We are a university research group that studies walking after spinal cord injury.
We need a lower-body walking exoskeleton in which a pilot with paraplegia stands up, walks and sits down on two crutches.

1. Two machines a year. Our small student machine shop builds them; it can't make moulds, and students do all the assembly.
2. The pilot weighs up to 100 kg and has no feeling in the legs. Our pilots measure 400 to 420 mm from hip to knee and 410 to 440 mm from knee to ankle. Round the body they measure 1,000 to 1,150 mm at the hips, 500 to 650 mm at the thigh and 360 to 430 mm at the calf. Shoes are up to 290 mm long and 100 mm wide.
3. Hips and knees bend to 95° for sitting. Steps reach 500 mm, and a foot lifts 200 mm.
4. The machine moves the legs: it bends a knee by 60° in 0.6 s, and can hold a straight leg level for a moment. The arms may help in standing up.
5. Each thigh and shin support takes 650 N, each helper's grip 700 N, and each ankle 160 N m at the end of its toes-up travel.
6. The standing pilot must not tip back over the heels. Toes must not droop while a leg swings.
7. It passes a 900 mm doorway, and weighs no more than 55 kg without the pilot.
8. It runs on 48 V, like our chargers, for a one-hour indoor session.
9. If power fails or is cut, the legs must not give way. A helper can cut the power at once, and can free one leg at a time, but never by accident.
10. Empty, it hangs from our overhead frame; in use, the same points take a safety tether. Our connectors are 12 mm thick.

## Design

**What the legs ask for**

The hardest slow job is the straight leg held level. The pilot's leg, 16 kg centred 0.38 m from the hip, asks for 60 N m. The machine's leg, about 16 kg at 0.44 m, adds 70. The hip must give 130 N m for a moment.

In standing up, about 120 kg sits above the knees. With the pilot leaning forward it acts 0.2 m behind them: 120 × 9.81 × 0.2 / 2 = 118 N m per knee. An upright trunk asks for more, and the crutches must take that.

With the pilot at 1,000 N and the machine at 42 kg, one leg can carry 1.4 kN. The ankle's 160 N m is that load 113 mm ahead of the axis.

**Which joints get a motor**

Hips and knees are driven. A driven ankle would put about 3 kg at 0.84 m and add 25 N m to the hip's 130. That uses up the 157 N m peak of the gear I choose below, so the ankle gets springs and stops.

A sideways hinge at the hip would feel natural. On one leg, though, about 1.1 kN acts 112 mm inboard of the standing foot, which is some 120 N m, so it would need two more drives. I bolt the hip brackets rigidly to a pelvis beam. The price is that the pilot shifts weight sideways with the crutches.

**One drive, used four times**

Each drive stacks an output flange, main bearing, strain wave gear, frameless motor, brake and driver board along the joint axis.

The ratio settles most of it. At 50 to 1, even a 2 N m brake would hold only 100 N m, too little for the level leg, and the motor would need 2.6 N m against its continuous 1.4. At 160 to 1, 2,400 rpm gives 90°/s, too slow for 60° in 0.6 s. At 100 to 1, the joint reaches 144°/s, and 130 N m takes 1.3 N m from the motor before losses. The gear is rated for 67 N m and peaks at 157, so the level leg is for moments only.

The foot's middle lies 142 mm inboard of the main bearing, so 1.4 kN tilts it with 200 N m. On its 99 mm roller circle that makes about 5.5 kN (2 × 200 / 0.099, plus 1.4 kN), against a rating of 42.1 kN.

Eight M4 screws on a 30 mm circle clamp the gear's cup. At a friction of 0.15, each would need 157 / (8 × 0.15 × 0.015) = 8.7 kN, more than an M4 can safely be tightened to. A friction shim rated at 0.5 brings this down to 2.6 kN.

**Lengths that are set once per pilot**

The thigh is two 7075 links, lapped under four M6 screws in a 48 by 60 mm pattern, with three steps of 10 mm. At 157 N m each screw must hold 1.0 kN by friction. About 11 kN of preload at 0.15 gives 1.6 kN.

The shank is a 60 × 40 × 3 mm 6061 tube over a milled slide, with four steps of 10 mm. Two lever pins locate the slide, and two M6 screws take out the play.

**An ankle without a motor**

Two preloaded springs hold the sole level: 2 × 85 N on a 27.3 mm lever is about 4.6 N m. Foot, shoe and foot plate ask for about 2.8 N m (4.7 kg × 60 mm).

A hardened 12 mm pin at 41 mm radius is the stop, and takes 160 / 0.041 = 3.9 kN. Toes up, it meets the end of its track at 15°. Toes down, it meets a set screw, adjustable from 0 to 25°. At 0 the shank can't lean back over the heel.

The shoe stands inboard of the foot bracket, so a strut steadies the sole against roll. It takes 1.4 × 81.5 / 35.5 = 3.2 kN, against rod ends of 10 kN. It also sets the sole's sideways tilt.

**Holding a pilot who feels nothing**

Ribbed nylon shells carry the thigh and shin through wide straps over 8 mm of foam and cloth. At the thigh, 650 N acts 122 mm from the link. Over screws 48 mm apart, that pulls about 0.8 kN on each of two. Metal sleeves keep the screws' clamping load off the nylon.

A padded belt clamps through the pelvis beam on spacers, which set the hips on the drive axis. Each shoe sits in a heel cup under two ratchet straps.

**The back unit**

A milled 6061 beam joins the hips. Two 7075 stays lead their torque up into a frame of 2 mm 5052 sheet. The stays end above the lid in eyes with 18 mm holes. The grips are 10 mm rod: half of 700 N on a 40 mm lever gives about 150 MPa at the threaded root.

**Making two a year without moulds**

- Links, brackets, beam and foot plates are milled from plate. Their pockets have corners that an end mill can reach.
- Housings, flanges and shafts are turned, with each set of bearing seats in one chucking where possible. The rotor shaft is 42CrMo4, hardened where its seal runs, and ground.
- Frame, tray, lid and hatch are laser cut and bent, with clinch nuts in the frame and tray.
- Shells, covers and heel cups are printed in nylon powder, which gives ribs and curved walls without a mould.
- Foam, rubber and most of the cloth are cut flat. Thigh sleeves, hip hoods and pad covers are stretch cloth drawn over forms.

Motors, gears, bearings, brakes, encoders, seals, battery, computer, switches, buckles and screws are bought.

**Power that fails shut**

The battery is 48 V, 10 Ah. It feeds a 50 A fuse, a contactor and a 20 A branch for each leg. The stop button drops the contactor and the brakes' supply; the computer stays on. The brakes close by spring and hold 200 N m at hips and knees alike. The level leg asks the hip for 130, which a 1.3 N m brake would only just equal.

To free a leg, a helper holds a sprung key selector and a shrouded button at once, on the battery tray's right wall. Only that leg's brakes open. With a flat battery they need 24 V from outside, through the charge socket.

Each leg's 8 mm loom is clamped 112 and 150 mm behind the hip axis. It swings past the joint in a free bow to a junction on the thigh.

**Assembly and service**

The back unit is built first. Each drive grows in the eye of its link: bearing, seal, flange and gear, then rotor and motor as one unit, then brake and board. The links are lapped, looms laid, cuffs screwed on and feet slid into the shanks. Each leg then bolts to the beam on two dowels. The battery comes out behind a hatch with four screws, once its own four are undone from below, and a driver board is reached under its drive's cover.

**Check against the brief**

Points 2, 5 and 6 call for changes that the model below doesn't have yet, and point 9 for checks that may change brake and gear. All of them hold up its release.

1. Two a year, no moulds: met. Assembly by students: to be tried on the first machine.
2. Fit: the settings are met. Thigh 400 to 420 mm, shank 410 to 440 mm; belt 960 to 1,180 mm, thigh cuff 490 to 680 mm, shin cuff 350 to 450 mm; shoe room 321 by 114 mm. On a calf of 430 mm the shin strap would overlap itself by only some 50 mm, so pilots above 390 mm get a strap 60 mm longer, riveted on in its place. Hips and belt have 403 mm between the loom covers. Even round hips of 1,150 mm would fill 392 mm with the belt (1,150 / π + 2 × 13), and real ones are broader: missed. So are thighs of 650 mm: two round ones with inner pads need 2 × (650 / π + 8) = 430 mm, and the shells leave 380. The pelvis beam must grow to suit the widest pilot seated, whose breadth has still to be measured; that uses some of the doorway's spare 95 mm and lengthens the levers from foot to bearing.
3. Movement: the angles are met. Hips bend 108°, knees 112°. On the shortest legs, a 500 mm step needs 18° of the hip's 21° extension. Hip and knee both at 65° lift the foot 230 mm, even on the shortest thigh. With the heel stop at 0, a straight front leg lands on its heel and stays on it until the shank is upright, so long steps are to be tested.
4. Strength and speed: 144°/s and 157 N m peak meet the knee's speed (100°/s on average) and the level leg (130 N m). Standing up is to be tested with each pilot's crutches.
5. Loads: the ankle's stop is met: 3.9 kN bends its hardened pin to about 210 MPa, and presses the slide's hole with 130 against 7075's 500. The printed shells and the grips' M5 joints are to be tested. Under a 50 mm strap, 650 N makes 83 kPa across a 156 mm thigh and 116 across a 112 mm shin, on skin that gives no warning. Safe pressure and wearing time must be worked out, and the straps widened to suit.
6. Droop: met with the heel stop at 0, which blocks it. With the stop opened, 4.6 N m against 2.8 covers only a still foot; what the swing adds must be worked out first. Tipping back: to be tested. With the heel stop at 0 the ankle can't fold back, but the sole ends 100 mm behind it, and with bent knees the weight comes near that edge. Foot plate and sole must reach further back, by a length to be worked out from where the weight then lies; the heel will land earlier in a step and load the heel stop harder. The knee sets a limit too: under an upright shank, 1.5 kN on an edge 105 mm back already asks it for the gear's 157 N m. The crutches take forward sway.
7. Width: 805 mm over the hip hoods as drawn, which passes; with the longer beam it must be checked again. Mass: met on paper. I plan for 42 kg, but the pieces add up nearer 48 of the 55 allowed, an estimate until weighed. That would raise the 1.4 kN on one leg to 1.5. The changes under points 2, 5 and 6 come on top, and a larger brake and gear if point 9 calls for them; all must fit in the 7 kg left.
8. 48 V: met. One hour: to be tested. Of 480 Wh, brakes and electronics take about 65 W, which leaves some 415 W for walking.
9. Cutting power: met. Freeing one leg: met, with an outside supply if the battery is flat. Holding the level leg: met, 200 N m against 130. Power lost in standing up: 118 N m per knee is held, but an upright trunk over level thighs asks for 120 × 9.81 × 0.42 / 2 = 247. The share that the crutches surely take must be worked out, or brake and gear must grow. A brake slips only above the gear's peak, so a fall on a locked leg can overload the gear. At knees and hips, the brake's highest slip torque must still be checked against the gear's momentary limit, and a larger, heavier gear taken if it lies above.
10. Hanging: met. The 12 mm connectors pass the 18 mm holes. With 1.5 kN on one eye, its stay carries about 18 MPa of 7075's 500 at the screw holes, where 85 mm² is left. Catching a fall: to be tested.

design.py (build123d, millimetres) builds the pieces and their assembly, and ends with product, the parts list, where each made piece names the folder of its shop programs. Its other words: bodies: what moves as one, the first standing still; joins: how the copies of a body hold; joints: a tree, each at 0 in the pose drawn; stops: copies that meet at the end of a range; couples: gears, screws, belts and cables; followers: pushed along until they touch; springs: their two ends; cables: drawn only; order: each copy with the way it comes from, and how far; show: about six seconds of the product at work; carries: the load of its use; yearly: how many are made in a year; spec: the ratings, loads, sizes and flows of such a product; drives: what moves each axis; tools: tool points with their payload; balances: it walks, flies, swims or balances; unit: two parts of one bought reducer or screw. Part 1 of 5:

FILE: design.py
"""Powered leg exoskeleton: driven hips and knees, sprung ankles, a back unit and a harness."""
import math
from collections import namedtuple

from build123d import *


# Skeleton. x is the pilot's left, the toes point to -y.
THIGH = 420
SHANK = 420
ANKLE_Z = 124
STANCE = 12  # hips and knees are bent by this angle, and the shanks stand upright
KNEE_Y = -THIGH * math.sin(math.radians(STANCE))
KNEE_Z = ANKLE_Z + SHANK
HIP_Z = KNEE_Z + THIGH * math.cos(math.radians(STANCE))
LINK_X = 265  # outer face of the thigh links, on which the drives stand
HIP_RANGE = (-21, 108)  # flexion from the straight leg
KNEE_RANGE = (-2, 112)
ANKLE_RANGE = (-25, 15)  # toes up
LEAD_IN = 0.5
PILOT_PLAY, GEAR_PLAY = 0.04, 0.01  # off the diameter of a spigot; those that centre the gear are turned to suit their bores
PRESS, BEARING_GRIP = 0.04, 0.01  # on the diameter of the shaft, under the rotor's hub and under a ball bearing
PIN_GRIP = 0.02  # off the reamed hole into which a pin is pressed
NIP = 0.5  # the gap that stays under a bearing's clamp, so that it presses at any width of the ring

# Ratings, with a pilot of 100 kg on crutches
RATED_TORQUE, PEAK_TORQUE, TOP_SPEED = 67, 157, 144  # N m and degrees a second at hip and knee
ANKLE_TORQUE = 160  # N m on the ankle's stop, with all the weight on the ball of one foot
CUFF_FORCE, HANDLE_FORCE, PILOT_WEIGHT = 650, 700, 1000  # N
LEG_AT_FOOT = 6.5  # kg at the foot, with the moment of the pilot's leg of 16 kg

# Screws are of class 10.9, or 12.9 at the gear, and are set with medium thread locker.
# Threads: pitch, clearance hole, and the heads of ISO 4762 and ISO 7380 (diameter, height) and of ISO 10642 (diameter)
PITCH = {3: 0.5, 4: 0.7, 5: 0.8, 6: 1, 8: 1.25}
CLEAR = {3: 3.4, 4: 4.5, 5: 5.5, 6: 6.6, 8: 9}
CLOSE_M8 = 8.2  # for a screw that serves as a pivot
CAP_HEAD = {3: (5.5, 3), 4: (7, 4), 5: (8.5, 5), 6: (10, 6), 8: (13, 8)}
BUTTON_HEAD = {3: (5.7, 1.65), 4: (7.6, 2.2), 5: (9.5, 2.75), 6: (10.5, 3.3)}
SUNK_HEAD = {3: 6.72, 4: 8.96, 5: 11.2, 6: 13.44}
WASHER = {5: (5.3, 10, 1), 6: (6.4, 12, 1.6)}  # ISO 7089
CLINCH = {4: (5.4, 7.9), 5: (6.4, 8.7)}  # shank and body of a self-clinching nut
STANDOFF_D, STANDOFF_H = 4.2, 10  # self-clinching standoff M3
DOWEL, SMALL_DOWEL = 6, (4, 8)
DOWEL_SLOT, SMALL_SLOT = ((d + 1, d + PILOT_PLAY) for d in (DOWEL, SMALL_DOWEL[0]))  # a dowel that only clocks stands in a slot toward its spigot or fellow dowel: length, width
RIVET_D, RIVET_HOLE, FLAT_HEAD = 4, 4.2, (9, 1)  # the head of a strap rivet

# Drive, the same at hips and knees. z runs outward from the link's face, y toward the middle of the thigh.
LINK_T = 31
MAIN_BEARING = (80, 120, 16)  # crossed rollers
MAIN_Z = -19
MAIN_SEAL, SEAL_SHOULDER, SEAL_RAMP = (90, 110, 8), 106, (5, 25)  # the ramp leads the lip onto its land: length, angle
FLANGE_Z = -41  # the output face
FLANGE_BORE, FLANGE_FLOOR, FLANGE_CORE = 60, -12, (18, 12)  # a blind hole under the cup's pilot saves weight
OUTPUT_CIRCLE, FLANGE_HOLES = 72, (8.5, 15)  # eight M6 and a dowel, and holes between them that save weight
CLAMP_T, CLAMP_SPIGOT, CLAMP_BORE, CLAMP_CIRCLE = 3, 2, 56, 68  # ring on the main bearing, eight M4
GEAR_OD, GEAR_W, GEAR_CIRCLE, GEAR_PD = 85, 10, 75, 63.5  # strain wave cup set 25
CUP_BOSS, CUP_BORE, CUP_CIRCLE, CUP_FLOOR, CUP_DEPTH = 40, 20, 30, 5.3, 21.8
WAVE_HUB, WAVE_BORE, WAVE_RISE = 25, 11, 5.2
RATIO = 100
CUP_Z = MAIN_Z + MAIN_BEARING[2] + CLAMP_T + 2
SPLINE_Z = CUP_Z + CUP_DEPTH
WAVE_TOP = SPLINE_Z + GEAR_W + WAVE_RISE
WASHER_T, SHIM_T = 2, 0.2  # over and under the floor of the cup
BASE_D, BASE_T, BASE_CIRCLE = 160, 6, 134  # flange of the gear housing, eight M5
BARREL_D, STACK_CIRCLE = 104, 96  # housings and their eight M4 tie screws
SPLIT_Z = 30  # between gear and motor housing
WEB_Z, WEB_T = 40, 4
ORING = (85, 1.5)
SHAFT_SEAL, SHAFT_SHOULDER = (15, 25, 5), 23
LOWER_BEARING, LOWER_Z = (15, 28, 7), 46  # 6902
UPPER_BEARING, UPPER_Z = (12, 24, 6), 69  # 6901
MOTOR_OD, MOTOR_ID, MOTOR_STACK, MOTOR_COIL, ROTOR_OD, ROTOR_BORE = 85, 63, 13, 5.5, 61.8, 51  # frameless motor 85 x 13
MOTOR_Z = LOWER_Z + LOWER_BEARING[2]
WELL_BOSS_D, WELL_RIM_D, FLUTE_D, FLUTE_CIRCLE, FLUTE_Z = 36, 82.6, 32, 125, 15  # the room of the windings, and flutes between the tie screws
LEAD_R, PHASE_PITCH, PHASE_STUB, LEAD_WINDOW = 37.5, 3.5, 15, (16, 7)  # the motor's plugs pass these windows of the end shield
HUB_SEAT, HUB_Z, HUB_HOLES = 16, 58, (35, 8, 8.5)  # the rotor's hub on the shaft; circle, number and diameter of its holes
SHIELD_Z, SHIELD_TOP = 77, 80
BRAKE_SIZE, BRAKE_H, BRAKE_BORE = (65, 57), 15, 8  # slim spring-applied brake: diameter, bolt circle
WAVE_KEY, WAVE_KEY_Z = (4, 10), 32  # DIN 6885 keys: width, length
BRAKE_KEY, BRAKE_KEY_Z = (2, 8), 86
HUB_KEY, HUB_KEY_Z = (4, 10), 63.2
SHAFT_TOP, SHAFT_THREAD = 96, 10
MAGNET, MAGNET_SEAT = (6, 2.5), (6.05, 1)
POST_CIRCLE, POST_H = 76, 20  # standoffs of the driver board
BOARD_Z = SHIELD_TOP + POST_H
BOARD_D, BOARD_T = 100, 1.6
PLUG_R, PLUG_ANGLES = 41, {"hall": 5, "brake": -20}  # on the driver board
SCALE_OD, SCALE_W, SCALE_Z, SCALE_COLLAR = 110, 6, -39, 94  # ring of the output encoder
READER_Y, READER_SPAN = 65, 24
STOP_R, STOP_PIN, STOP_PAD, DOG_W = 79, 8, 14, 12  # padded stops just beyond the driven range
HIP_STOPS = (56, -149)  # from the thigh's direction, toward the rear
KNEE_STOPS = (56, -168)

# Covers of the drives
HIP_COVER = (134, 126, 115)  # diameter at the foot and at the end, height
COVER_WALL, COVER_CIRCLE = 2.5, 146
HIP_LID_D, LID_PLUG = 112, (25, 30)  # hole and head of the plug
DRUM_D, DRUM_H, DRUM_WALL = 160, 123, 1.8
DRUM_STEPS = ((192, 14), (174, 27))  # diameter, height
DRUM_SEAMS = (46, 76, 102)
DRUM_CIRCLE, CAP_CIRCLE, DRUM_RELIEF = 183, 150, 175
DRUM_BAY = (187, 5, 11.5)  # between the screws the foot is milled out from inside: diameter, degrees from a screw, depth
CAP_T = 8
LUG_W, LUG_TOP, LUG_Z, LUG_WALL = 88, 108, 99, 2.5  # the cable lug of the knee cap, open toward the drum
ENTRY_Z, ENTRY_D = 106, 16  # where the cables enter a cover
TRAY_GROMMET, DRUM_GROMMET = (30, 24, 37, 2.2), (16, 12, 21, 2)  # hole, bore that the plugs pass, diameter and height of the lips

# Thigh links, hip bracket and knee disc
HIP_RING_D, KNEE_RING_D, KNEE_LIP_D, KNEE_LIP_T = 176, 200, 212, 12
ARM_W, ARM_END, LAP_START, ARM_FLOOR = 70, 255, 145, 5
KNEE_GROOVE, KNEE_FLOORS = (86.5, 25), (3.5, ((63, 85), (95, 145)))  # the knee's pockets run on behind the stop pins, and are deeper between the drum's screws
TONGUE_W, TONGUE_H, LAP_POCKET = 24, 3, (32, 12)
LAP_SCREWS, LAP_SPAN, LENGTH_STEP = (180, 240), 48, 10  # the thigh's length is set in steps
THIGH_STEPS, SHANK_STEPS = (-2, -1, 0), (-1, 0, 1, 2)
DISC_Z, DISC_T, DISC_RIM = -49, 16, 3.5
HIP_WEB, KNEE_WEB, ARM_WEB = 4, 2.5, 11  # the bracket's arm carries the trunk in torsion when one leg stands alone
HIP_DISC_D, KNEE_DISC_D = 184, 214
GUARD_T, GUARD_CIRCLE = 2, 156
DISH_WINDOWS, HIP_WINDOW_R, KNEE_WINDOW_R = ((-22, 28), (36, 86), (94, 144), (152, 202)), (51, 71), (51, 97)  # under the guards
HIP_X = LINK_X + DISC_Z

# Thigh covers and cuff; places along the thigh count from the hip axis
SHROUD = (135, 290, 88, 118)  # from, to, width, height
SHROUD_SCREWS, SHROUD_SPAN = (122, 298), 62
JUNCTION_AT, JUNCTION_SPAN = 210, 56
JUNCTION_SOCKETS, SOCKET_H = {"loom": (-3, 16, 11), "encoder": (9.5, 8, 7), "drive": (0, 7, 11)}, 6  # place on its face, diameter
CLOTH, LAYER_GAP, BUCKLE_BAR = 2, 0.2, 4  # between two layers of webbing, and the bar of a buckle round which it turns
SLEEVE_Z, SLEEVE_AHEAD, SLEEVE_CORNER = -43, 12, 18
SLEEVE_ROWS = ((96, 64, 62, 96), (112, 68, 63, 108), (132, 64, 63, 120), (150, 70, 64, 120), (172, 67, 66, 120), (200, 68, 64, 120),
               (228, 66, 66, 120), (250, 66, 65, 120), (268, 76, 64, 120), (288, 72, 63, 120), (309, 80, 62, 120))  # place, half depth inside and outside, height
PANEL_OUTLINE = ((58, 150), (38, 133), (-26, 138), (-26, 303), (22, 292), (58, 250))  # ahead of the link, along it
HOOD_X, HOOD_R, HOOD_END, HOOD_ROUND, HOOD_STRETCH = 7, 97, 138, 44, 1.16
LINING_HOLES, CABLE_SLOT = (108, 299), 121  # where cables enter the sleeve, and pass each link
CLIP_ROWS, CLIP_X, LOOM_D = (-112, -150), 12, 8  # the loom is clamped on the hip bracket's arm only, and swings past the axis in a free bow
LOOM_COVER, LOOM_ROOM, LOOM_POSTS = (150, 44, 165, 2), 12.5, (28, (-19, -125), 12)  # diameter, width and length of its arm, wall; span, rows and diameter of its posts
CUFF_X, CUFF_AT, CUFF_R, PAD_T = 112, 240, 78, 8
CUFF_SCREWS, CUFF_SPAN, CUFF_BOSS = (202, 226), 48, (70, 60)
CUFF_SLEEVE, CUFF_WASHER = (5.3, 8, 8), (5.3, 15, 1)  # bore, diameter, length: the shells' screws clamp through metal
SHELL_T, RIB_T, RIB_PITCH = 4, 8, 26  # three ribs carry a shell's wings
CUFF_STRAP_W, STRAP_LAP, STRAP_RIVETS = 50, 36, (9, 25)  # a strap runs so far under a shell's wing, and is riveted so far from its edge
Cuff = namedtuple("Cuff", "radius wrap edges z rib")  # a shell's inside, its angles and edges, the middle of its straps, and the reach of its ribs
THIGH_CUFF = Cuff(CUFF_R + PAD_T, (-65, 65), (-47, 60), 17, 106)
LOOP_AT, LOOP_SPAN, LOOP_WIRE = 235, 18, 4  # the thigh straps turn back round a wire loop
RETURN_RIVETS, LONG_RETURN, CLOSING_RETURN = (17, 31), 38, 43  # degrees from the loop's bars
ROLL_D, ROLL_HALF_TURNS = 26, 9  # the closing strap's spare length of 210 is rolled up: the cuff closes round thighs of 490 to 680
TAB_W, TAB_AT, TAB_RUN = 30, 257, (-54, 22, 68)  # its angle; where it begins, the length that is sewn to the pad, and its free length
HEM_W = 7

# Shank; places count down from the knee axis
TUBE_W, TUBE_H, TUBE_WALL, TUBE_TOP, TUBE_END = 60, 40, 3, 112, 348
SLIDE_PLAY = 0.2
SLIDE_W = TUBE_W - 2 * TUBE_WALL - 2 * SLIDE_PLAY
SLIDE_T = TUBE_H - 2 * TUBE_WALL - 2 * SLIDE_PLAY
TUBE_Z = DISC_Z - SLIDE_PLAY - TUBE_WALL
TUBE_FACE = TUBE_Z + TUBE_H
STUB_END, STUB_SCREWS, SHANK_SPAN = 172, (128, 158), 28
SLIDE_TOP = 182
LOCK_AT, LOCK_SPAN, LOCK_H, LOCK_T = 259, 90, 134, 8
CLAMP_SPAN, CLAMP_WASHER = 76, (6.4, 18, 1.6)  # two screws in closed slots clamp the slide, and stop it at both ends
SIGHT_HOLES = (177, 187, 197, 207)  # the slide's end shows in them
LEVER = (-58, 55, 26, 10)  # front end, rear end, height, thickness
LEVER_HINGE, LEVER_SCREW, CARRIER_REAR = -51, 39, 46
LOCK_PIN_L, LOCK_SLOT, LOCK_DEPTH, SLIDE_SKIN = 22, (13, 6.1), 4, 5.5  # slots across the shank let the pins swing out with their levers
CARRIER_ROWS, TIP_GROOVE = (-16, 16), (5, 1)  # the tips of the carrier's screws run free in two grooves of the slide: width, depth
LEAD_CLIP, LEAD_D = (12, 3), 3  # clips of the sole sensor's lead: base, height of the lead
BLOCK = (70, 7, 60, 24)  # cuff block: width, from, to, thickness
BLOCK_TONGUE = (54, 154, 16)  # width, end, thickness
SHIN_STEPS = range(5)  # threads in the block's wing set the cuff back in steps, until the pilot's knee is on the axis; it is drawn at the front one
BLOCK_SCREWS, BLOCK_SPAN, SHIN_SCREWS, SHIN_SPAN = (16, 50), 32, (118, 144), 30
SHIN_X, SHIN_AHEAD, SHIN_AT, SHIN_R, SHIN_H = 122, 35, 123, 56, 98
SHIN_CUFF, SHIN_BOSS = Cuff(SHIN_R + PAD_T, (-35, 95), (-45, 45), -8, 84), (52, 60)
BUCKLE_EYE, SHIN_RETURN = 218, 116  # the shin strap turns back round the buckle's bar, and holds on itself by hook-and-loop tape: the cuff closes round calves of 350 to 450, above 390 with a strap 60 longer
CATCH_END, CATCH_RIVETS = 284, (308, 32)  # angles, and the span of the catch's rivets
BAIL, BAIL_NECK, BAIL_WIRE = (72, 35), (50, 20), 3  # the shin buckle's wire

# Ankle: z runs outward from the slide's inner face, x to the rear of the left leg
HUB_D, ANKLE_COVER_D, ANKLE_COVER_T, ANKLE_COVER_CIRCLE = 112, 85, 3, 70
BUSH_BORE, BUSH_OD, BUSH_L, BUSH_FLANGE = 30, 34, 16, 42  # two flanged composite bushes
BUSH_WALL = (BUSH_OD - BUSH_BORE) / 2
BUSH_SEATS, BUSH_ROOM = (-16.5, 23), 64
JOURNAL_PLAY, END_PLAY = 0.06, 0.1
AXLE_D, AXLE_ROOT, AXLE_FLANGE, AXLE_CIRCLE, AXLE_THREAD = 42, 1.2, (68, 4), 55, 17
AXLE_CAP_T = 5
BRACKET_Z, BRACKET_T, BRACKET_HUB_D = -30, 15, 108
WELL_Z, WELL_PLAY, WELL_CORNER = -19, 0.4, 3.2  # the floor round the slide's boss; the play and the corners of the bracket's channels and tracks
# Two springs lie preloaded between cups in channels of the bracket, and the slide's pins squeeze both of them either way: 4.7 N m hold the sole level, 14 N m at 15 degrees
ANKLE_SPRING, SPRING_D, SPRING_L = (2.6, 9, 55), 18, 49  # wire, active coils, free length
CUP_D, CUP_L, CUP_T, CUP_PLAY = 21, 14, 3, 0.2
SPRING_R, SPRING_ANGLE = 33.5, 125  # from the shank's direction
PIN_R, SPRING_PIN, ANKLE_PIN = 41, (6, 28, 15), (12, 35, 17)  # hardened pins in the slide: diameter, length, and how far they stand out
# The large pin is the ankle's stop. Toes up, it meets the end of its track. Toes down, it meets a set screw, which is set for the pilot between 0 and 25 degrees:
# at 0, as drawn, the shank cannot lean back over the heel
HEEL_STOP, HEEL_STOP_AT, HEEL_STOP_TILT = (8, 40), (32, 40, -10), 8  # the screw; the seat of its lock nut; its slope to the rear
HEEL_STOP_TRAVEL, HEEL_STOP_THREAD, NUT_ROOM = 22, 13, 19
BRACKET_FRONT, BRACKET_REAR, ROLL_Y = -152, 45, -89
STRUT_X, STRUT_TOP, STRUT_D, STRUT_L, STRUT_THREAD = -100, 49, 16, 90, 22
EYE_D, EYE_RING, EYE_BALL, EYE_W, EYE_REACH, EYE_THREAD = 24, 9, 15.88, 12, 42, 25  # rod end M8
HUB_FACE, STRUT_FACE, STRUT_BOSS_D, NUT_SEAT = -1, 7, 22, (18, 2)
PIVOT_BLOCK, LUG_T, LUG_SCREW_Z = (30, 12, 34), 20, 4
SHOULDER_SCREW = (8, 20, 6, 11, 13, 5.5)  # ISO 7379: diameter and length of shoulder, thread and head
SHOULDER_NECK, SHOULDER_RELIEF = (4.6, 2.6), (7.5, 2)

# Foot: x from the middle of the machine, y from the ankle axis
SOLE_T, PLATE_T, FOIL_T, TREAD_T = 3, 10, 1, 3
PLATE_TOP = SOLE_T + PLATE_T
FOOT_OUTLINE = ((40, -205), (62, -228), (168, -228), (212, -184), (244, -128), (244, -32), (214, -4), (214, 72), (152, 100), (70, 100), (40, 68))
TREAD_OUTLINE = ((43, -204), (63, -225), (167, -225), (182, -208), (182, -172), (167, -168), (167, 46), (140, 84), (84, 84), (57, 46), (57, -168), (43, -172))
SHOE_X, SHOE_W, HEEL_Y, CUP_WALL, CUP_FRONT = 112, 120, 36, 3, -165
CUP_SIDE = ((-165, 0), (-165, 32), (-100, 36), (-40, 52), (20, 84), (110, 92), (110, 0))  # side view of the heel cup
CUP_SCREWS, CUP_SPAN = (-88, 25), 131
Binding = namedtuple("Binding", "y start rise radius width t rivets ratchet tail")  # the height of its rivets, the place of its ratchet, and the ladder's spare length
INSTEP, TOE = Binding(-50, 16, 22, 45, 52, 5, 28, 0, 0), Binding(-128, 8, 26, 12, 28, 3, 20, 25, 30)
BINDING_SPAN, LADDER_STRAP, TOOTH_PITCH, RATCHET_BASE, RATCHET_FLOOR = 12, (25, 3), 5, 2, 1
ROLL_X = HIP_X + BRACKET_Z + BRACKET_T / 2
STRUT_Z = STRUT_FACE + EYE_W / 2

# Back unit: the origin lies in the front face of its frame, level with the hip axis
BACK_Y = 228
BACK_W, BACK_D, BACK_TOP, SHEET_T, BEND_R = 350, 107, 563, 2, 2
BEAM_H, BEAM_D = 76, 40
BEAM_Y = SHEET_T + BEAM_D / 2
BEAM_RIBS, BEAM_FRONT_ROWS, BRACE_T = (-55, 55), (-22, 12), 3  # slanted ribs stiffen it against twist
STAY_FOOT, STAY_HEAD, STAY_H, STAY_T, STAY_SPAN = 36, 14, 158, 15, 24  # two stays lead the hips' torque from the beam into the frame
STAY_TOP_T = 10  # they run on behind the handles, and through the lid
EYE_Z, STAY_EYE, STAY_NECK = 587, (36, 18), 480  # each ends in an eye for the stand and the safety tether: width, hole
TIE_Z, TIE_D = 556, 10  # a rod holds the eyes apart against a bridle
BAR_Z, CROSS_BAR, BAR_WALL = 430, (26, 12), 2.5  # takes the pull of the shoulder straps to the stays: depth, height
STAY_X = BACK_W / 2 - SHEET_T - STAY_T / 2
BEAM_END_SCREWS, BEAM_DOWELS = (52, 22), 18
FRAME_TONGUE = 160  # the frame's width in front of the beam
TONGUE_WINDOW, WALL_WINDOW, WALL_WINDOW_AT = (80, 50), (42, 76), (67, 128)  # where beam and tray double the frame
LIP_W, LIP_FROM, LIP_X = 22, 202, 162  # the frame's rear flanges
LID_T, LID_FROM, LID_ROWS, HATCH_ROW = 1, 225, (245, 395, 540), 212
TRAY_Z = BEAM_H / 2
TRAY_D, TRAY_H, TRAY_SLOPE = 247, 203, 25
STAY_ROWS, TRAY_SCREWS = (75, 152, 190), ((85, 180), (85, 75))
HATCH_NUTS = ((-150, 231), (150, 231))
GROMMET_AT = (150, 75)
BATTERY, BATTERY_Y, BATTERY_FEET, TRAY_WINDOW = (250, 110, 70), 160, (220, 80), (190, 80)
CHARGE_PORT = -70
HANDLE_Z, HANDLE_SPAN, HANDLE_OUT, HANDLE_D, HANDLE_R, HANDLE_THREAD = 298, 124, 40, 10, 16, 15
WINDOW_AT, WINDOW = (58, 518), (66, 70, 6)
POWER_Z, POWER_BOARD, POWER_HOLES = 300, (150, 100), (140, 90)
POWER_PLUGS = {"battery": (0, -44), "left": (-69, -10), "right": (69, -10), "resistor": (-35, -44), "coil": (35, -44), "computer": (0, 44), "key": (-40, 44),
               "stop": (32, 44), "crutch": (52, 44), "release": (56, -44), "service": (66, 30)}
COMPUTER_Z, COMPUTER, COMPUTER_HOLES = 483, (110, 85, 30), (124, 60)
CONTACTOR_AT, KEY_FUSE_AT, FUSE_AT, UNIT_SPAN = (-105, 170), (0, 170), (105, 170), 64
CONTACTOR, RESISTOR, FUSE, KEY_FUSE, JUNCTION = (52, 42, 44), (52, 30, 18), (52, 24, 24), (52, 16, 18), (30, 30, 24)
UNIT_FOOT, STUD_H = 2, 8
STOP_BUTTON_AT, SWITCH_AT, RESISTOR_AT, PANEL_HOLE = (62, 448), (62, 385), (70, 241), 22.3  # in the frame's right wall
SELECTOR_AT, RELEASE_AT, RELEASE_GUARD = (135, 130), (190, 130), (32, 22)  # in the tray's right wall, far from the handles; the button's shroud
CRUTCH_SOCKET_AT, CHARGE_SOCKET_AT, SOCKET_D = (135, 72), (190, 72), 16  # likewise

# Harness, in the back unit's coordinates
FACING = 3  # cloth on the foam of vest, belt, straps and cuffs
VEST_T, VEST_W, VEST_FOOT = 23, 374, -50
VEST_SLEEVE, VEST_WASHER = (5.3, 16), (5.3, 20, 1.5)  # the cloth is clamped between them
VEST_LOOPS = (150, 260, 365, 445, 492)
VEST_WINDOWS = ((120, (-32, 45)), (36, (160, 330)), (75, (372, 414)), (160, (448, 518)))  # in its foam, where no pad lies: half width, from and to
VEST_SCREWS, BAR_SCREWS = ((-110, 535), (110, 535), (-150, 75), (150, 75)), (-140, -41, 41, 140)  # into the frame's nuts, and into the cross bar
PAD_H, LUMBAR_H, PAD_ROUND, PAD_BASE = 52, 22, 16, 25  # the back pads, of two layers of firm foam, stand 17 behind the lumbar pad
UPPER_PAD, UPPER_PAD_AT = ((-64, -28), (64, -86), (64, 86), (-64, 28)), (116, 305)
LOWER_PAD, LOWER_PAD_AT = ((-64, -98), (64, -42), (64, 42), (-64, 98)), (116, 166)
CENTRE_PAD, CENTRE_PAD_AT = ((-48, -44), (48, -44), (42, 44), (-42, 44)), (0, 102)
LUMBAR_PAD, LUMBAR_PAD_AT = ((-84, -62), (84, -62), (80, 62), (-80, 62)), (0, -16)  # its foam covers the whole belt plate
LADDER = (84, 148, 335)  # width, from, to
YOKE_Z, YOKE_H, GRAB_Z = 478, 30, 525
STRAP_T, STRAP_ROOT = 13, 345
BELT_T, BELT_X, BELT_FRONT, BELT_ROUND = 13, 188, -113, 110
BELT_SPACER = (6.4, 12, 60)  # its length brings the pilot's hips onto the axis, 136 ahead of the lumbar pad
BELT_PLATE, BELT_BACKING, BELT_SCREWS = (126, 50, 10), 84, (-32, 0, 32)  # the belt's cloth is clamped between two plates; the bolts end 2 inside the front one
WEBBING_Z, BUCKLE_X, BELT_TAIL, SEWN_RETURN = 22, -82, 96, 30  # the long webbing is sewn on under the upper row only, and is drawn through the buckle: the belt closes round hips of 960 to 1180
BELT_KEEPER, BELT_KEEPER_X = 16, -26
BELT_ROWS, ROW_W, ROW_ANGLES = (22, -28), 25, (15, 80)  # rows of webbing round the belt's left wing
KEEPER = (20, 34)  # on each shoulder strap
SHOULDER_W, SHOULDER_TAIL, SHOULDER_LAP = 25, 150, 30  # the lower webbing is drawn through the ladder lock: 120 out, or 200 in
LOCK_BARS, BUCKLE_BARS = (-14, 3), (-49, 15)  # along the ladder lock, and along the belt's buckle
BUCKLE = (78, 57, 10)  # side-release buckle for 50 mm webbing

UP = (Align.CENTER, Align.CENTER, Align.MIN)
DOWN = (Align.CENTER, Align.CENTER, Align.MAX)
FLIP = Rot(180, 0, 0)


def polar(r, angle):
    return r * math.cos(math.radians(angle)), r * math.sin(math.radians(angle))


def circle_of(d, count, z, start=0):
    return [Pos(*polar(d / 2, start + 360 * k / count), z) for k in range(count)]


def rows_of(span, rows, z):
    """Pairs of places, span apart in x, at each y of rows."""
    return [Pos(side * span / 2, y, z) for y in rows for side in (-1, 1)]


def under(places):
    """The same places, worked on from below."""
    return [place * FLIP for place in places]


def lifted(places, by):
    return [place * Pos(0, 0, by) for place in places]


def facing(at, way):
    return Plane(at, z_dir=way).location


def drill(places, d, depth):
    with Locations(*places):
        Cylinder(d / 2, depth, align=DOWN, mode=Mode.SUBTRACT)


def tap(places, d, depth):
    """Blind threads; the core hole goes three pitches deeper."""
    drill(places, d, depth)
    drill(places, core_of(d), depth + 3 * PITCH[d])


def core_of(d):
    return round(d - PITCH[d] + 0.01, 1)


def countersink(places, d, depth):
    drill(places, CLEAR[d], depth)
    with Locations(*places):
        Cone(d / 2, SUNK_HEAD[d] / 2, (SUNK_HEAD[d] - d) / 2, align=DOWN, mode=Mode.SUBTRACT)


def seat(place, d, depth, lead=LEAD_IN):
    """A bore with its lead-in."""
    drill([place], d, depth)
    with Locations(place):
        Cone(d / 2, d / 2 + lead, lead, align=DOWN, mode=Mode.SUBTRACT)


def slot(places, size, depth):
    with BuildSketch() as sketch:
        SlotOverall(*size)
    for place in places:
        extrude(place * sketch.sketch, -depth, mode=Mode.SUBTRACT)


def spigot(d, low, high):
    """A round boss with its lead-in."""
    turn([(0, low), (d / 2, low), (d / 2, high, LEAD_IN), (0, high)])


def disc(d, low, high, mode=Mode.ADD):
    with Locations((0, 0, low)):
        Cylinder(d / 2, high - low, align=UP, mode=mode)


def block(xs, ys, zs, mode=Mode.ADD):
    with Locations((sum(xs) / 2, sum(ys) / 2, sum(zs) / 2)):
        Box(*(abs(b - a) for a, b in (xs, ys, zs)), mode=mode)


def chamfered(profile):
    """The corners of a turned profile; a third number breaks that corner."""
    points = []
    for k, (r, z, *cut) in enumerate(profile):
        for other in (profile[k - 1], profile[(k + 1) % len(profile)]) if cut else ():
            share = cut[0] / math.dist((r, z), other[:2])
            points.append((r + (other[0] - r) * share, z + (other[1] - z) * share))
        points += [] if cut else [(r, z)]
    return points


def outline(points, radius=0):
    area = sum(a[0] * b[1] - a[1] * b[0] for a, b in zip(points, [*points[1:], points[0]]))
    with BuildSketch() as sketch:
        Polygon(*(points if area > 0 else points[::-1]), align=None)
        if radius:
            fillet(sketch.vertices(), radius)
    return sketch.sketch


def turn(profile, mode=Mode.ADD):
    revolve(Plane.XZ * outline(chamfered(profile)), Axis.Z, mode=mode)


def slab(sketch, low, high, mode=Mode.ADD):
    extrude(Pos(0, 0, low) * sketch, high - low, dir=(0, 0, 1), mode=mode)


def rounded_box(xs, ys):
    return [(xs[0], ys[0]), (xs[1], ys[0]), (xs[1], ys[1]), (xs[0], ys[1])]


def inset(points, by):
    """A convex outline, drawn anticlockwise, moved inward."""
    moved = []
    for before, here, after in zip(points[-1:] + points[:-1], points, points[1:] + points[:1]):
        a, b = ((Vector(q) - Vector(p)).normalized().rotate(Axis.Z, 90) for p, q in ((before, here), (here, after)))
        corner = Vector(here) + (a + b) * (by / (1 + a.dot(b)))
        moved.append((corner.X, corner.Y))
    return moved


def handed(side):
    """The piece is drawn for the left; the right one is its mirror image."""
    if side < 0:
        mirror(about=Plane.YZ, mode=Mode.REPLACE)


def faired(rows, at):
    """The values of rows (place, value, ...) at a place between them, on curves that never overshoot."""
    k = max(i for i in range(len(rows) - 1) if i == 0 or rows[i][0] <= at)
    step = rows[k + 1][0] - rows[k][0]
    t, values = (at - rows[k][0]) / step, []
    for j in range(1, len(rows[0])):
        rates = [(b[j] - a[j]) / (b[0] - a[0]) for a, b in zip(rows, rows[1:])]
        slopes = [rates[0], *(2 * p * q / (p + q) if p * q > 0 else 0 for p, q in zip(rates, rates[1:])), rates[-1]]
        values.append((1 - t) ** 2 * ((1 + 2 * t) * rows[k][j] + t * step * slopes[k]) + t * t * ((3 - 2 * t) * rows[k + 1][j] + (t - 1) * step * slopes[k + 1]))
    return values


# A strip of sheet or cloth starts on the plane "at", along its x, and is t thick. Its run lists straight lengths and
# (angle, inner radius) bends, + toward its upper side. Its edges are (low, high), or rows of (flat length, low, high).
# Its holes are (flat length, y, length, width): round, or windows with round corners.
Strip = namedtuple("Strip", "at t run edges holes", defaults=[()])
WINDOW_CORNER, TIGHT_FOLD = 6, 8


def k_factor(radius, t):
    return 0.38 if radius <= t else 0.43 if radius <= 3 * t else 0.5


def flat_length(leg, t):
    return math.radians(abs(leg[0])) * (leg[1] + k_factor(leg[1], t) * t) if isinstance(leg, tuple) else leg


def marks(strip):
    """The flat lengths at which the legs of a strip begin and end."""
    return [sum(flat_length(leg, strip.t) for leg in strip.run[:k]) for k in range(len(strip.run) + 1)]


def along(strip, length):
    """The place on a strip's underside at a flat length."""
    place = strip.at.location
    for leg, start in zip(strip.run, marks(strip)):
        share = min(max((length - start) / flat_length(leg, strip.t), 0), 1)
        if isinstance(leg, tuple):
            centre = leg[1] + strip.t if leg[0] > 0 else -leg[1]
            place *= Pos(0, 0, centre) * Rot(0, -leg[0] * share, 0) * Pos(0, 0, -centre)
        else:
            place *= Pos(leg * share, 0, 0)
    return place


def edges_at(strip, length):
    return faired(strip.edges, length) if isinstance(strip.edges[0], tuple) else strip.edges


def stretches(strip):
    """The legs of a strip in runs, as (first, last + 1, tight): a tight fold is a run of its own."""
    tight = [isinstance(leg, tuple) and leg[1] < TIGHT_FOLD for leg in strip.run]
    cuts = [0, *(k for k in range(1, len(tight)) if tight[k] != tight[k - 1]), len(tight)]
    return [(a, b, tight[a]) for a, b in zip(cuts, cuts[1:])]


def lay(strip):
    """Adds a strip: extruded where its edges are straight, as in tight folds, and lofted where they are shaped."""
    point = lambda length, y, z: (along(strip, length) * Pos(0, y, z)).position
    shaped = isinstance(strip.edges[0], tuple)
    for first, last, tight in stretches(strip) if shaped else [(0, len(strip.run), False)]:
        ends = marks(strip)[first:last + 1]
        (low, high), span = edges_at(strip, ends[0]), ends[-1] - ends[0]
        if shaped and not tight:
            count = round(span / 8) + 8
            lengths = [ends[0] + span * k / count for k in (0, 0.25, 0.5, *range(1, count), count - 0.5, count - 0.25, count)]
            loft([Face(Wire.make_polygon([point(s, y, z) for y, z in rounded_box(edges_at(strip, s), (0, strip.t))])) for s in lengths])
            continue
        lines = [Edge.make_line(point(s, low, 0), point(s, low, strip.t)) for s in (ends[0], ends[-1])]
        for leg, a, b in zip(strip.run[first:last], ends, ends[1:]):
            for z in (0, strip.t):
                start, middle, end = (point(s, low, z) for s in (a, (a + b) / 2, b))
                lines.append(Edge.make_three_point_arc(start, middle, end) if isinstance(leg, tuple) else Edge.make_line(start, end))
        extrude(Face(Wire(lines)), high - low, dir=strip.at.y_dir)


def folded(run, back):
    """The run of a webbing that ends straight, goes round a buckle's bar, and back on itself for so long."""
    ease = BUCKLE_BAR / 2
    reach = BUCKLE_BAR / 2 + CLOTH + ease
    angle = math.degrees(math.acos(1 - (BUCKLE_BAR - LAYER_GAP) / reach))
    home = []
    for leg in [run[-1] - polar(reach, angle)[1], *run[-2::-1]]:
        leg = (-leg[0], leg[1] + CLOTH + LAYER_GAP) if isinstance(leg, tuple) else leg
        share = min(back / flat_length(leg, CLOTH), 1)
        home += [(leg[0] * share, leg[1]) if isinstance(leg, tuple) else leg * share] * (share > 0)
        back -= flat_length(leg, CLOTH)
    return [*run, (180 + angle, BUCKLE_BAR / 2), (-angle, ease), *home]


def layer(strip, low, t):
    """The layer of a padded strip that begins low above its underside, and is t thick."""
    run = [(leg[0], leg[1] + (low if leg[0] < 0 else strip.t - low - t)) if isinstance(leg, tuple) else leg for leg in strip.run]
    thin = Strip(Plane(strip.at.location * Pos(0, 0, low)), t, run, strip.edges)
    stretch = marks(thin)[-1] / marks(strip)[-1]
    return thin._replace(edges=[(s * stretch, *edges) for s, *edges in strip.edges])


def facing_of(strip):
    return layer(strip, strip.t - FACING, FACING)


def foam_of(strip):
    return layer(strip, 0, strip.t - FACING)


def hoop(radius, start, end, t, edges):
    """A strip rolled round z, between two angles."""
    return Strip(Plane(polar(radius, start), x_dir=(*polar(1, start + 90), 0), z_dir=(*polar(1, start), 0)), t, [(start - end, radius)], edges)


def strip_piece(strip):
    with BuildPart() as piece:
        lay(strip)
        for at, y, length, width in strip.holes:
            with BuildSketch(Plane(along(strip, at) * Pos(0, y, strip.t / 2))):
                if length == width:
                    Circle(width / 2)
                else:
                    RectangleRounded(length, width, WINDOW_CORNER)
            extrude(amount=strip.t / 2 + 0.1, both=True, mode=Mode.SUBTRACT)
    return piece.part


def rivet_holes(lengths, span=0):
    """Holes at each flat length, in pairs or on the middle line."""
    return [(at, y, RIVET_HOLE, RIVET_HOLE) for at in lengths for y in sorted({-span / 2, span / 2})]


def turned_piece(profile):
    with BuildPart() as piece:
        turn(profile)
    return piece.part


def ring_profile(bore, outside, low, high, cut=0):
    more = (cut,) if cut else ()
    return [(bore / 2, low, *more), (outside / 2, low, *more), (outside / 2, high, *more), (bore / 2, high, *more)]


# ---------------------------------------------------------------- drive

MAIN_TOP = MAIN_Z + MAIN_BEARING[2]
LOWER_TOP = LOWER_Z + LOWER_BEARING[2]
UPPER_TOP = UPPER_Z + UPPER_BEARING[2]
CUP_PILOT = (CUP_BORE - GEAR_PLAY) / 2
BASE_PILOT = (MAIN_BEARING[1] - GEAR_PLAY) / 2
STATOR_SEAT = MOTOR_OD / 2 + 0.025
SHIELD_PILOT = STATOR_SEAT - GEAR_PLAY / 2
SCALE_SEAT = (MAIN_SEAL[0] - PILOT_PLAY) / 2
LOWER_SEAT = LOWER_BEARING[1] / 2 + 0.012  # bonded: this bearing holds the wave generator both ways
LOWER_JOURNAL, UPPER_JOURNAL = ((bearing[0] + BEARING_GRIP) / 2 for bearing in (LOWER_BEARING, UPPER_BEARING))
CLAMP_SEAT, CUP_SEAT = MAIN_TOP - CLAMP_SPIGOT - NIP, CUP_Z - SHIM_T
ROTOR_Z = MOTOR_Z - 2
ROTOR_TOP = MOTOR_Z + MOTOR_STACK + 2
WELL_FLOOR = WEB_Z + WEB_T

OUTPUT_SCREWS = under(circle_of(OUTPUT_CIRCLE, 8, DISC_Z, 22.5))
OUTPUT_DOWEL = (0, OUTPUT_CIRCLE / 2)
CLAMP_SCREWS = circle_of(CLAMP_CIRCLE, 8, MAIN_TOP + CLAMP_T)
BASE_SCREWS = circle_of(BASE_CIRCLE, 8, BASE_T, 22.5)
BASE_DOWEL = (0, -BASE_CIRCLE / 2)
STACK_SCREWS = circle_of(STACK_CIRCLE, 8, SHIELD_TOP, 22.5)
COVER_SCREWS = circle_of(COVER_CIRCLE, 4, BASE_T + 3, 45)
STACK_DOWEL = (0, -STACK_CIRCLE / 2)
BRAKE_SCREWS = circle_of(BRAKE_SIZE[1], 3, SHIELD_TOP + BRAKE_H, 30)
LEAD_WINDOWS = [Pos(side * LEAD_R, 0, SHIELD_TOP) * Rot(0, 0, 90) for side in (-1, 1)]  # phase and Hall leads
PHASES = [(-LEAD_R, k * PHASE_PITCH) for k in (1, 0, -1)]
DRUM_ENTRY = facing((0, DRUM_D / 2, ENTRY_Z), (0, 1, 0))
FLUTES = circle_of(FLUTE_CIRCLE, 8, SHIELD_Z, 270)[1:]  # the dowels take the place of the eighth
POSTS = circle_of(POST_CIRCLE, 4, SHIELD_TOP, 45)
READER_SCREWS = under(rows_of(READER_SPAN, [READER_Y], -LINK_T - 4.5))
DRUM_SCREWS = circle_of(DRUM_CIRCLE, 6, DRUM_STEPS[0][1], 0)
CAP_SCREWS = circle_of(CAP_CIRCLE, 12, DRUM_H + CAP_T - 2, 15)


def level(places, z):
    """The same places in plan, at another height."""
    return [Location((place.position.X, place.position.Y, z), place.orientation) for place in places]


SEAL_LAND, SCALE_TOP = MAIN_SEAL[0] / 2, SCALE_Z + SCALE_W
OUTPUT_FLANGE = [(0, FLANGE_FLOOR), (FLANGE_BORE / 2, FLANGE_FLOOR), (FLANGE_BORE / 2, FLANGE_Z, LEAD_IN), (SCALE_SEAT, FLANGE_Z, 1), (SCALE_SEAT, SCALE_TOP),
                 (SCALE_COLLAR / 2, SCALE_TOP), (SCALE_COLLAR / 2, -LINK_T - 0.5), (SEAL_LAND, -LINK_T - 0.5), (SEAL_LAND, MAIN_Z - SEAL_RAMP[0]),
                 (SEAL_LAND - SEAL_RAMP[0] * math.tan(math.radians(SEAL_RAMP[1])), MAIN_Z), (MAIN_BEARING[0] / 2, MAIN_Z), (MAIN_BEARING[0] / 2, CLAMP_SEAT, LEAD_IN),
                 (CUP_BOSS / 2, CLAMP_SEAT), (CUP_BOSS / 2, CUP_SEAT), (CUP_PILOT, CUP_SEAT), (CUP_PILOT, CUP_Z + 4, LEAD_IN), (0, CUP_Z + 4)]


def make_output_flange():
    with BuildPart() as flange:
        turn(OUTPUT_FLANGE)
        drill([Pos(0, 0, FLANGE_FLOOR) * FLIP], *FLANGE_CORE)
        tap(level(OUTPUT_SCREWS, FLANGE_Z), 6, 14)
        drill(under([Pos(*OUTPUT_DOWEL, FLANGE_Z)]), DOWEL - PIN_GRIP, 11)
        drill(under(circle_of(OUTPUT_CIRCLE, 8, FLANGE_Z, 90)[1:]), *FLANGE_HOLES)
        tap(level(CLAMP_SCREWS, CLAMP_SEAT), 4, 8.5)
        tap(circle_of(CUP_CIRCLE, 8, CUP_SEAT), 4, 10)
    return flange.part


CLAMP_PILOT = (MAIN_BEARING[0] - PILOT_PLAY) / 2
BEARING_CLAMP = [(CLAMP_BORE / 2, MAIN_TOP - CLAMP_SPIGOT), (CLAMP_PILOT, MAIN_TOP - CLAMP_SPIGOT, LEAD_IN), (CLAMP_PILOT, MAIN_TOP), (45, MAIN_TOP),
                 (45, MAIN_TOP + CLAMP_T, LEAD_IN), (CLAMP_BORE / 2, MAIN_TOP + CLAMP_T, LEAD_IN)]


def make_bearing_clamp():
    """Presses the main bearing's inner ring onto the output flange."""
    with BuildPart() as clamp:
        turn(BEARING_CLAMP)
        countersink(CLAMP_SCREWS, 4, CLAMP_T + CLAMP_SPIGOT)
    return clamp.part


def make_cup_washer(t=WASHER_T):
    with BuildPart() as washer:
        disc(CUP_BOSS, 0, t)
        disc(CUP_BORE, 0, t, Mode.SUBTRACT)
        drill(circle_of(CUP_CIRCLE, 8, t), CLEAR[4], t)
    return washer.part


GEAR_HOUSING = [(54, MAIN_TOP), (BASE_PILOT, MAIN_TOP, LEAD_IN), (BASE_PILOT, NIP), (BASE_D / 2, NIP, LEAD_IN), (BASE_D / 2, BASE_T, LEAD_IN), (BARREL_D / 2, BASE_T),
                (BARREL_D / 2, SPLIT_Z, LEAD_IN), (GEAR_OD / 2, SPLIT_Z, 0.3), (GEAR_OD / 2, SPLINE_Z), (33, SPLINE_Z, LEAD_IN), (33, 12), (44, 12), (47, 9), (47, 0), (54, 0)]


def make_gear_housing():
    with BuildPart() as housing:
        turn(GEAR_HOUSING)
        drill(BASE_SCREWS, CLEAR[5], BASE_T)
        slot([Pos(*BASE_DOWEL, BASE_T) * Rot(0, 0, 90)], DOWEL_SLOT, BASE_T)
        drill(level(COVER_SCREWS, BASE_T), 3, BASE_T)
        tap(circle_of(GEAR_CIRCLE, 12, SPLINE_Z), 4, 8)
        tap(level(STACK_SCREWS, SPLIT_Z), 4, 12)
        drill([Pos(*STACK_DOWEL, SPLIT_Z)], SMALL_DOWEL[0], 5)
        drill(level(FLUTES, SPLIT_Z), FLUTE_D, SPLIT_Z - FLUTE_Z)
    return housing.part


ORING_ROOM = (44.3, 1.2)  # radius and depth of the O-ring's recess
MOTOR_HOUSING = [(SHAFT_SEAL[1] / 2, WEB_Z, LEAD_IN), (GEAR_OD / 2, WEB_Z), (GEAR_OD / 2, SPLIT_Z + ORING_ROOM[1], 0.3), (ORING_ROOM[0], SPLIT_Z + ORING_ROOM[1]), (ORING_ROOM[0], SPLIT_Z),
                 (BARREL_D / 2, SPLIT_Z, LEAD_IN), (BARREL_D / 2, SHIELD_Z, LEAD_IN), (STATOR_SEAT, SHIELD_Z, LEAD_IN), (STATOR_SEAT, MOTOR_Z),
                 (LOWER_SEAT, LOWER_TOP, LEAD_IN), (LOWER_SEAT, LOWER_Z), (SHAFT_SHOULDER / 2, LOWER_Z), (SHAFT_SHOULDER / 2, WEB_Z + SHAFT_SEAL[2]), (SHAFT_SEAL[1] / 2, WEB_Z + SHAFT_SEAL[2])]


def make_motor_housing():
    with BuildPart() as housing:
        turn(MOTOR_HOUSING)
        turn(ring_profile(WELL_BOSS_D, WELL_RIM_D, WELL_FLOOR, MOTOR_Z), Mode.SUBTRACT)
        drill(level(STACK_SCREWS, SHIELD_Z), CLEAR[4], SHIELD_Z - SPLIT_Z)
        drill(FLUTES, FLUTE_D, SHIELD_Z - SPLIT_Z)
        drill([Pos(*STACK_DOWEL, SHIELD_Z), Pos(*STACK_DOWEL, SPLIT_Z) * FLIP], SMALL_DOWEL[0] - PIN_GRIP, 5.5)
    return housing.part


END_SHIELD = [(9, UPPER_TOP + 1), (UPPER_BEARING[1] / 2, UPPER_TOP + 1), (UPPER_BEARING[1] / 2, UPPER_Z, LEAD_IN), (16, UPPER_Z), (16, UPPER_TOP), (SHIELD_PILOT, UPPER_TOP, LEAD_IN),
              (SHIELD_PILOT, SHIELD_Z), (BARREL_D / 2, SHIELD_Z), (BARREL_D / 2, SHIELD_TOP, LEAD_IN), (9, SHIELD_TOP)]


def make_end_shield():
    with BuildPart() as shield:
        turn(END_SHIELD)
        drill(STACK_SCREWS, CLEAR[4], SHIELD_TOP - SHIELD_Z)
        slot([Pos(*STACK_DOWEL, SHIELD_TOP) * Rot(0, 0, 90)], SMALL_SLOT, SHIELD_TOP - SHIELD_Z)
        drill(POSTS + level(BRAKE_SCREWS, SHIELD_TOP), 3, SHIELD_TOP - UPPER_TOP)
        slot(LEAD_WINDOWS, LEAD_WINDOW, SHIELD_TOP - UPPER_TOP)
    return shield.part


SHAFT_END = SPLINE_Z + 0.5
ROTOR_SHAFT = [(0, SHAFT_END), (WAVE_BORE / 2, SHAFT_END, LEAD_IN), (WAVE_BORE / 2, WAVE_TOP), (LOWER_JOURNAL, WAVE_TOP, LEAD_IN), (LOWER_JOURNAL, LOWER_TOP), (9, LOWER_TOP), (9, HUB_Z),
               ((HUB_SEAT + PRESS) / 2, HUB_Z), ((HUB_SEAT + PRESS) / 2, UPPER_Z, LEAD_IN), (UPPER_JOURNAL, UPPER_Z), (UPPER_JOURNAL, UPPER_TOP + 1, LEAD_IN),
               (BRAKE_BORE / 2, UPPER_TOP + 1), (BRAKE_BORE / 2, SHAFT_TOP, 0.3), (0, SHAFT_TOP)]
KEYWAYS = ((WAVE_KEY, WAVE_KEY_Z, WAVE_BORE / 2 - 2.5), (BRAKE_KEY, BRAKE_KEY_Z, BRAKE_BORE / 2 - 1.2), (HUB_KEY, HUB_KEY_Z, HUB_SEAT / 2 - 2.5))  # key, middle, floor


def keyway(middle, floor):
    return Plane((0, floor, middle), x_dir=(0, 0, 1), z_dir=(0, 1, 0))


def make_rotor_shaft():
    with BuildPart() as shaft:
        turn(ROTOR_SHAFT)
        tap(under([Pos(0, 0, SHAFT_END)]), 4, SHAFT_THREAD)
        drill([Pos(0, 0, SHAFT_TOP)], *MAGNET_SEAT)
        for (width, length), middle, floor in KEYWAYS:
            with BuildSketch(keyway(middle, floor)):
                SlotOverall(length, width)
            extrude(amount=width, mode=Mode.SUBTRACT)
    return shaft.part


ROTOR_HUB = [(HUB_SEAT / 2, HUB_Z, LEAD_IN), (22, HUB_Z), (22, ROTOR_Z - 1.5), (27, ROTOR_Z - 1.5), (27, ROTOR_Z), (ROTOR_BORE / 2 - 0.02, ROTOR_Z),
             (ROTOR_BORE / 2 - 0.02, ROTOR_TOP, LEAD_IN), (HUB_SEAT / 2, ROTOR_TOP)]


HUB_KEYWAY = HUB_SEAT / 2 + 1.8


def make_rotor_hub():
    with BuildPart() as hub:
        turn(ROTOR_HUB)
        drill(circle_of(*HUB_HOLES[:2], ROTOR_TOP, 22.5), HUB_HOLES[2], ROTOR_TOP - HUB_Z)
        block((0, HUB_KEYWAY), (-HUB_KEY[0] / 2, HUB_KEY[0] / 2), (HUB_Z, ROTOR_TOP), Mode.SUBTRACT)
    return hub.part


def make_driver_board():
    with BuildPart() as board:
        disc(BOARD_D, 0, BOARD_T)
        drill(level(POSTS, BOARD_T), 3.2, BOARD_T)
    return board.part


def make_stop_pad():
    return turned_piece(ring_profile(STOP_PIN - 0.3, STOP_PAD, 0, 8))

def make_hip_cover():
    foot, end, height = HIP_COVER[0] / 2, HIP_COVER[1] / 2, HIP_COVER[2]
    with BuildPart() as cover:
        turn([(0, BASE_T), (foot, BASE_T), (end, height), (0, height)])
        fillet(cover.edges().sort_by(Axis.Z)[-1], 3)
        for screw_place in COVER_SCREWS:
            with BuildSketch(Plane.XY.offset(BASE_T)):
                with Locations(Rot(0, 0, math.degrees(math.atan2(screw_place.position.Y, screw_place.position.X))) * Pos(COVER_CIRCLE / 2 - 4, 0)):
                    RectangleRounded(18, 12, 4)
            extrude(amount=3)
        turn([(0, BASE_T), (foot - COVER_WALL, BASE_T), (end - COVER_WALL, height - 4), (0, height - 4)], Mode.SUBTRACT)
        disc(HIP_LID_D + 0.4, height - 2, height, Mode.SUBTRACT)
        disc(HIP_LID_D - 6, height - 4, height, Mode.SUBTRACT)
        drill(level(BASE_SCREWS, BASE_T + 6), 11, 6)
        drill(COVER_SCREWS, CLEAR[3], 3)
        drill([facing((0, foot, ENTRY_Z - 4), (0, 1, 0))], ENTRY_D, 12)
    return cover.part


def make_hip_lid():
    return turned_piece(ring_profile(LID_PLUG[0], HIP_LID_D, 0, 2))


def knee_drum_profile():
    (base, base_top), (step, step_top) = DRUM_STEPS
    outer, inner, lip = DRUM_D / 2, DRUM_D / 2 - DRUM_WALL, CAP_CIRCLE / 2 - 4
    return [(base / 2, 0, LEAD_IN), (base / 2, base_top, LEAD_IN), (step / 2, base_top), (step / 2, step_top, 2), (outer, step_top), (outer, DRUM_H, LEAD_IN),
            (lip, DRUM_H), (lip, DRUM_H - 6), (inner, DRUM_H - 6), (inner, step_top - 2), (step / 2 - 2.5, step_top - 2), (step / 2 - 2.5, base_top - 2.5), (DRUM_RELIEF / 2, base_top - 2.5), (DRUM_RELIEF / 2, 0, LEAD_IN)]


SEAM = (1.5, 0.5)  # width and depth


def drum_bays():
    d, margin, depth = DRUM_BAY
    with BuildSketch() as bays:
        for start in range(0, 360, 60):
            add(sector(DRUM_D / 2, d / 2, start + margin, start + 60 - margin, 5.5))
    return bays.sketch


def make_knee_drum():
    with BuildPart() as drum:
        turn(knee_drum_profile())
        slab(drum_bays(), 0, DRUM_BAY[2], Mode.SUBTRACT)
        for z in DRUM_SEAMS:
            turn(ring_profile(DRUM_D - 2 * SEAM[1], DRUM_D + 2, z, z + SEAM[0]), Mode.SUBTRACT)
        drill(DRUM_SCREWS, CLEAR[4], DRUM_STEPS[0][1])
        drill(level(CAP_SCREWS, DRUM_H), 3, 6)
        drill([DRUM_ENTRY * Pos(0, 0, 1)], DRUM_GROMMET[0], 6)
    return drum.part


def make_knee_cap():
    top = DRUM_H + CAP_T
    with BuildPart() as cap:
        slab(outline(rounded_box((-LUG_W / 2, LUG_W / 2), (40, LUG_TOP)), 8), LUG_Z, top)
        slab(outline(rounded_box((LUG_WALL - LUG_W / 2, LUG_W / 2 - LUG_WALL), (40, LUG_TOP - LUG_WALL)), 5), LUG_Z + LUG_WALL, DRUM_H, Mode.SUBTRACT)
        disc(DRUM_D + 0.8, LUG_Z, DRUM_H, Mode.SUBTRACT)
        lip = DRUM_GROMMET[2] / 2 + 0.5
        block((-lip, lip), (0, DRUM_D / 2 + DRUM_GROMMET[3] + 0.5), (LUG_Z, ENTRY_Z + lip), Mode.SUBTRACT)  # passes over the grommet
        disc(DRUM_D + 2, DRUM_H, top)
        fillet(cap.faces().sort_by(Axis.Z)[-1].edges(), 2)
        turn(ring_profile(CAP_CIRCLE - 12.4, CAP_CIRCLE - 8.4, DRUM_H - 3, DRUM_H))  # pilot
        disc(CAP_CIRCLE - 12.4, DRUM_H, top - 3, Mode.SUBTRACT)
        drill(level(CAP_SCREWS, top), CLEAR[3], CAP_T)
        drill(level(CAP_SCREWS, top), 6.5, 2)
        with BuildSketch(Plane.XZ.offset(-LUG_TOP)):
            with Locations((0, ENTRY_Z + 1.5)):
                SlotOverall(30, 13)
        extrude(amount=LUG_TOP - 70, mode=Mode.SUBTRACT)
    return cap.part


# ---------------------------------------------------------------- thigh

LAP_Z = -LINK_T / 2
LINK_HUB_R = 72.5


def stop_places(angles, rear=1):
    return [Pos(*polar(STOP_R, 90 - rear * angle), -LINK_T) * FLIP for angle in angles]


def sector(inner, outer, start, end, radius):
    """A piece of a ring with rounded corners."""
    with BuildSketch() as sketch:
        with BuildLine():
            arcs = [CenterArc((0, 0), r, start, end - start) for r in (inner, outer)]
            for at in (0, 1):
                Line(arcs[0] @ at, arcs[1] @ at)
        make_face()
        fillet(sketch.vertices(), radius)
    return sketch.sketch


def eye_and_arm(d, width, end, radius=10):
    """A disc with an arm toward y = end, blended into it."""
    with BuildSketch() as sketch:
        Circle(d / 2)
        with Locations((0, end / 2)):
            Rectangle(width, abs(end))
        fillet(sketch.vertices().filter_by(lambda v: abs(abs(v.X) - width / 2) < 0.01 and abs(v.Y) < d / 2), radius)
        fillet(sketch.vertices().filter_by(lambda v: abs(v.Y - end) < 0.01), 3)
    return sketch.sketch


def link_eye(outside, stops, pockets, floor, lip=0):
    """Seats, threads and pockets of the eye that carries a drive."""
    seat(Pos(), MAIN_BEARING[1], -MAIN_Z)
    seat(Pos(0, 0, -LINK_T) * FLIP, MAIN_SEAL[1], MAIN_SEAL[2])
    disc(SEAL_SHOULDER, -LINK_T, 0, Mode.SUBTRACT)
    tap(level(BASE_SCREWS, 0), 5, 12)
    drill([Pos(*BASE_DOWEL)], DOWEL - PIN_GRIP, 9)
    drill(stop_places(stops) + stop_places(stops, -1), STOP_PIN - PIN_GRIP, 13)
    tap(level(READER_SCREWS, -LINK_T), 3, 7)
    hollow = [(MAIN_SEAL[1] / 2 + 4, outside / 2 - 3, MAIN_Z - 3, 3), (LINK_HUB_R, outside / 2 - 3, -floor, 0)]
    for inner, rim, top, margin in hollow + [(LINK_HUB_R, lip / 2 - 3, KNEE_LIP_T - LINK_T - 3, 0)] * bool(lip):
        with BuildSketch() as hollows:
            for start, end in pockets:
                add(sector(inner, rim - margin, 90 + start + margin / 2, 90 + end - margin / 2, 5.5))
        slab(hollows.sketch, -LINK_T, top, Mode.SUBTRACT)
    slab(outline(rounded_box((-27, 27), (LINK_HUB_R + 2, LAP_START - 6)), 8), -LINK_T, -ARM_FLOOR, Mode.SUBTRACT)
    slab(outline(rounded_box((-13, 13), (CABLE_SLOT - 12, CABLE_SLOT + 12)), 8), -ARM_FLOOR, 0, Mode.SUBTRACT)


def make_upper_thigh_link():
    with BuildPart() as link:
        slab(eye_and_arm(HIP_RING_D, ARM_W, ARM_END), -LINK_T, 0)
        block((-ARM_W, ARM_W), (LAP_START, ARM_END), (LAP_Z, 0), Mode.SUBTRACT)
        tongue = outline(rounded_box((SLIDE_PLAY / 2 - TONGUE_W / 2, TONGUE_W / 2 - SLIDE_PLAY / 2), (LAP_START + 22, ARM_END - 4)), 4)
        slab(tongue, LAP_Z, LAP_Z + TONGUE_H - 0.5)
        link_eye(HIP_RING_D, HIP_STOPS, ((26, 49), (63, 142), (156, 204), (218, 297), (311, 334)), 4)
        drill(rows_of(LAP_SPAN, LAP_SCREWS, LAP_Z), 6, LINK_T / 2)
        drill(rows_of(CUFF_SPAN, CUFF_SCREWS, LAP_Z), 5, LINK_T / 2)
        slab(outline(rounded_box((-LAP_POCKET[0] / 2, LAP_POCKET[0] / 2), (LAP_START + 20, ARM_END - 5)), 8), -LINK_T, LAP_POCKET[1] - LINK_T, Mode.SUBTRACT)
        tap(rows_of(SHROUD_SPAN, [SHROUD_SCREWS[0] + k * LENGTH_STEP for k in THIGH_STEPS], 0), 4, 10)
    return link.part
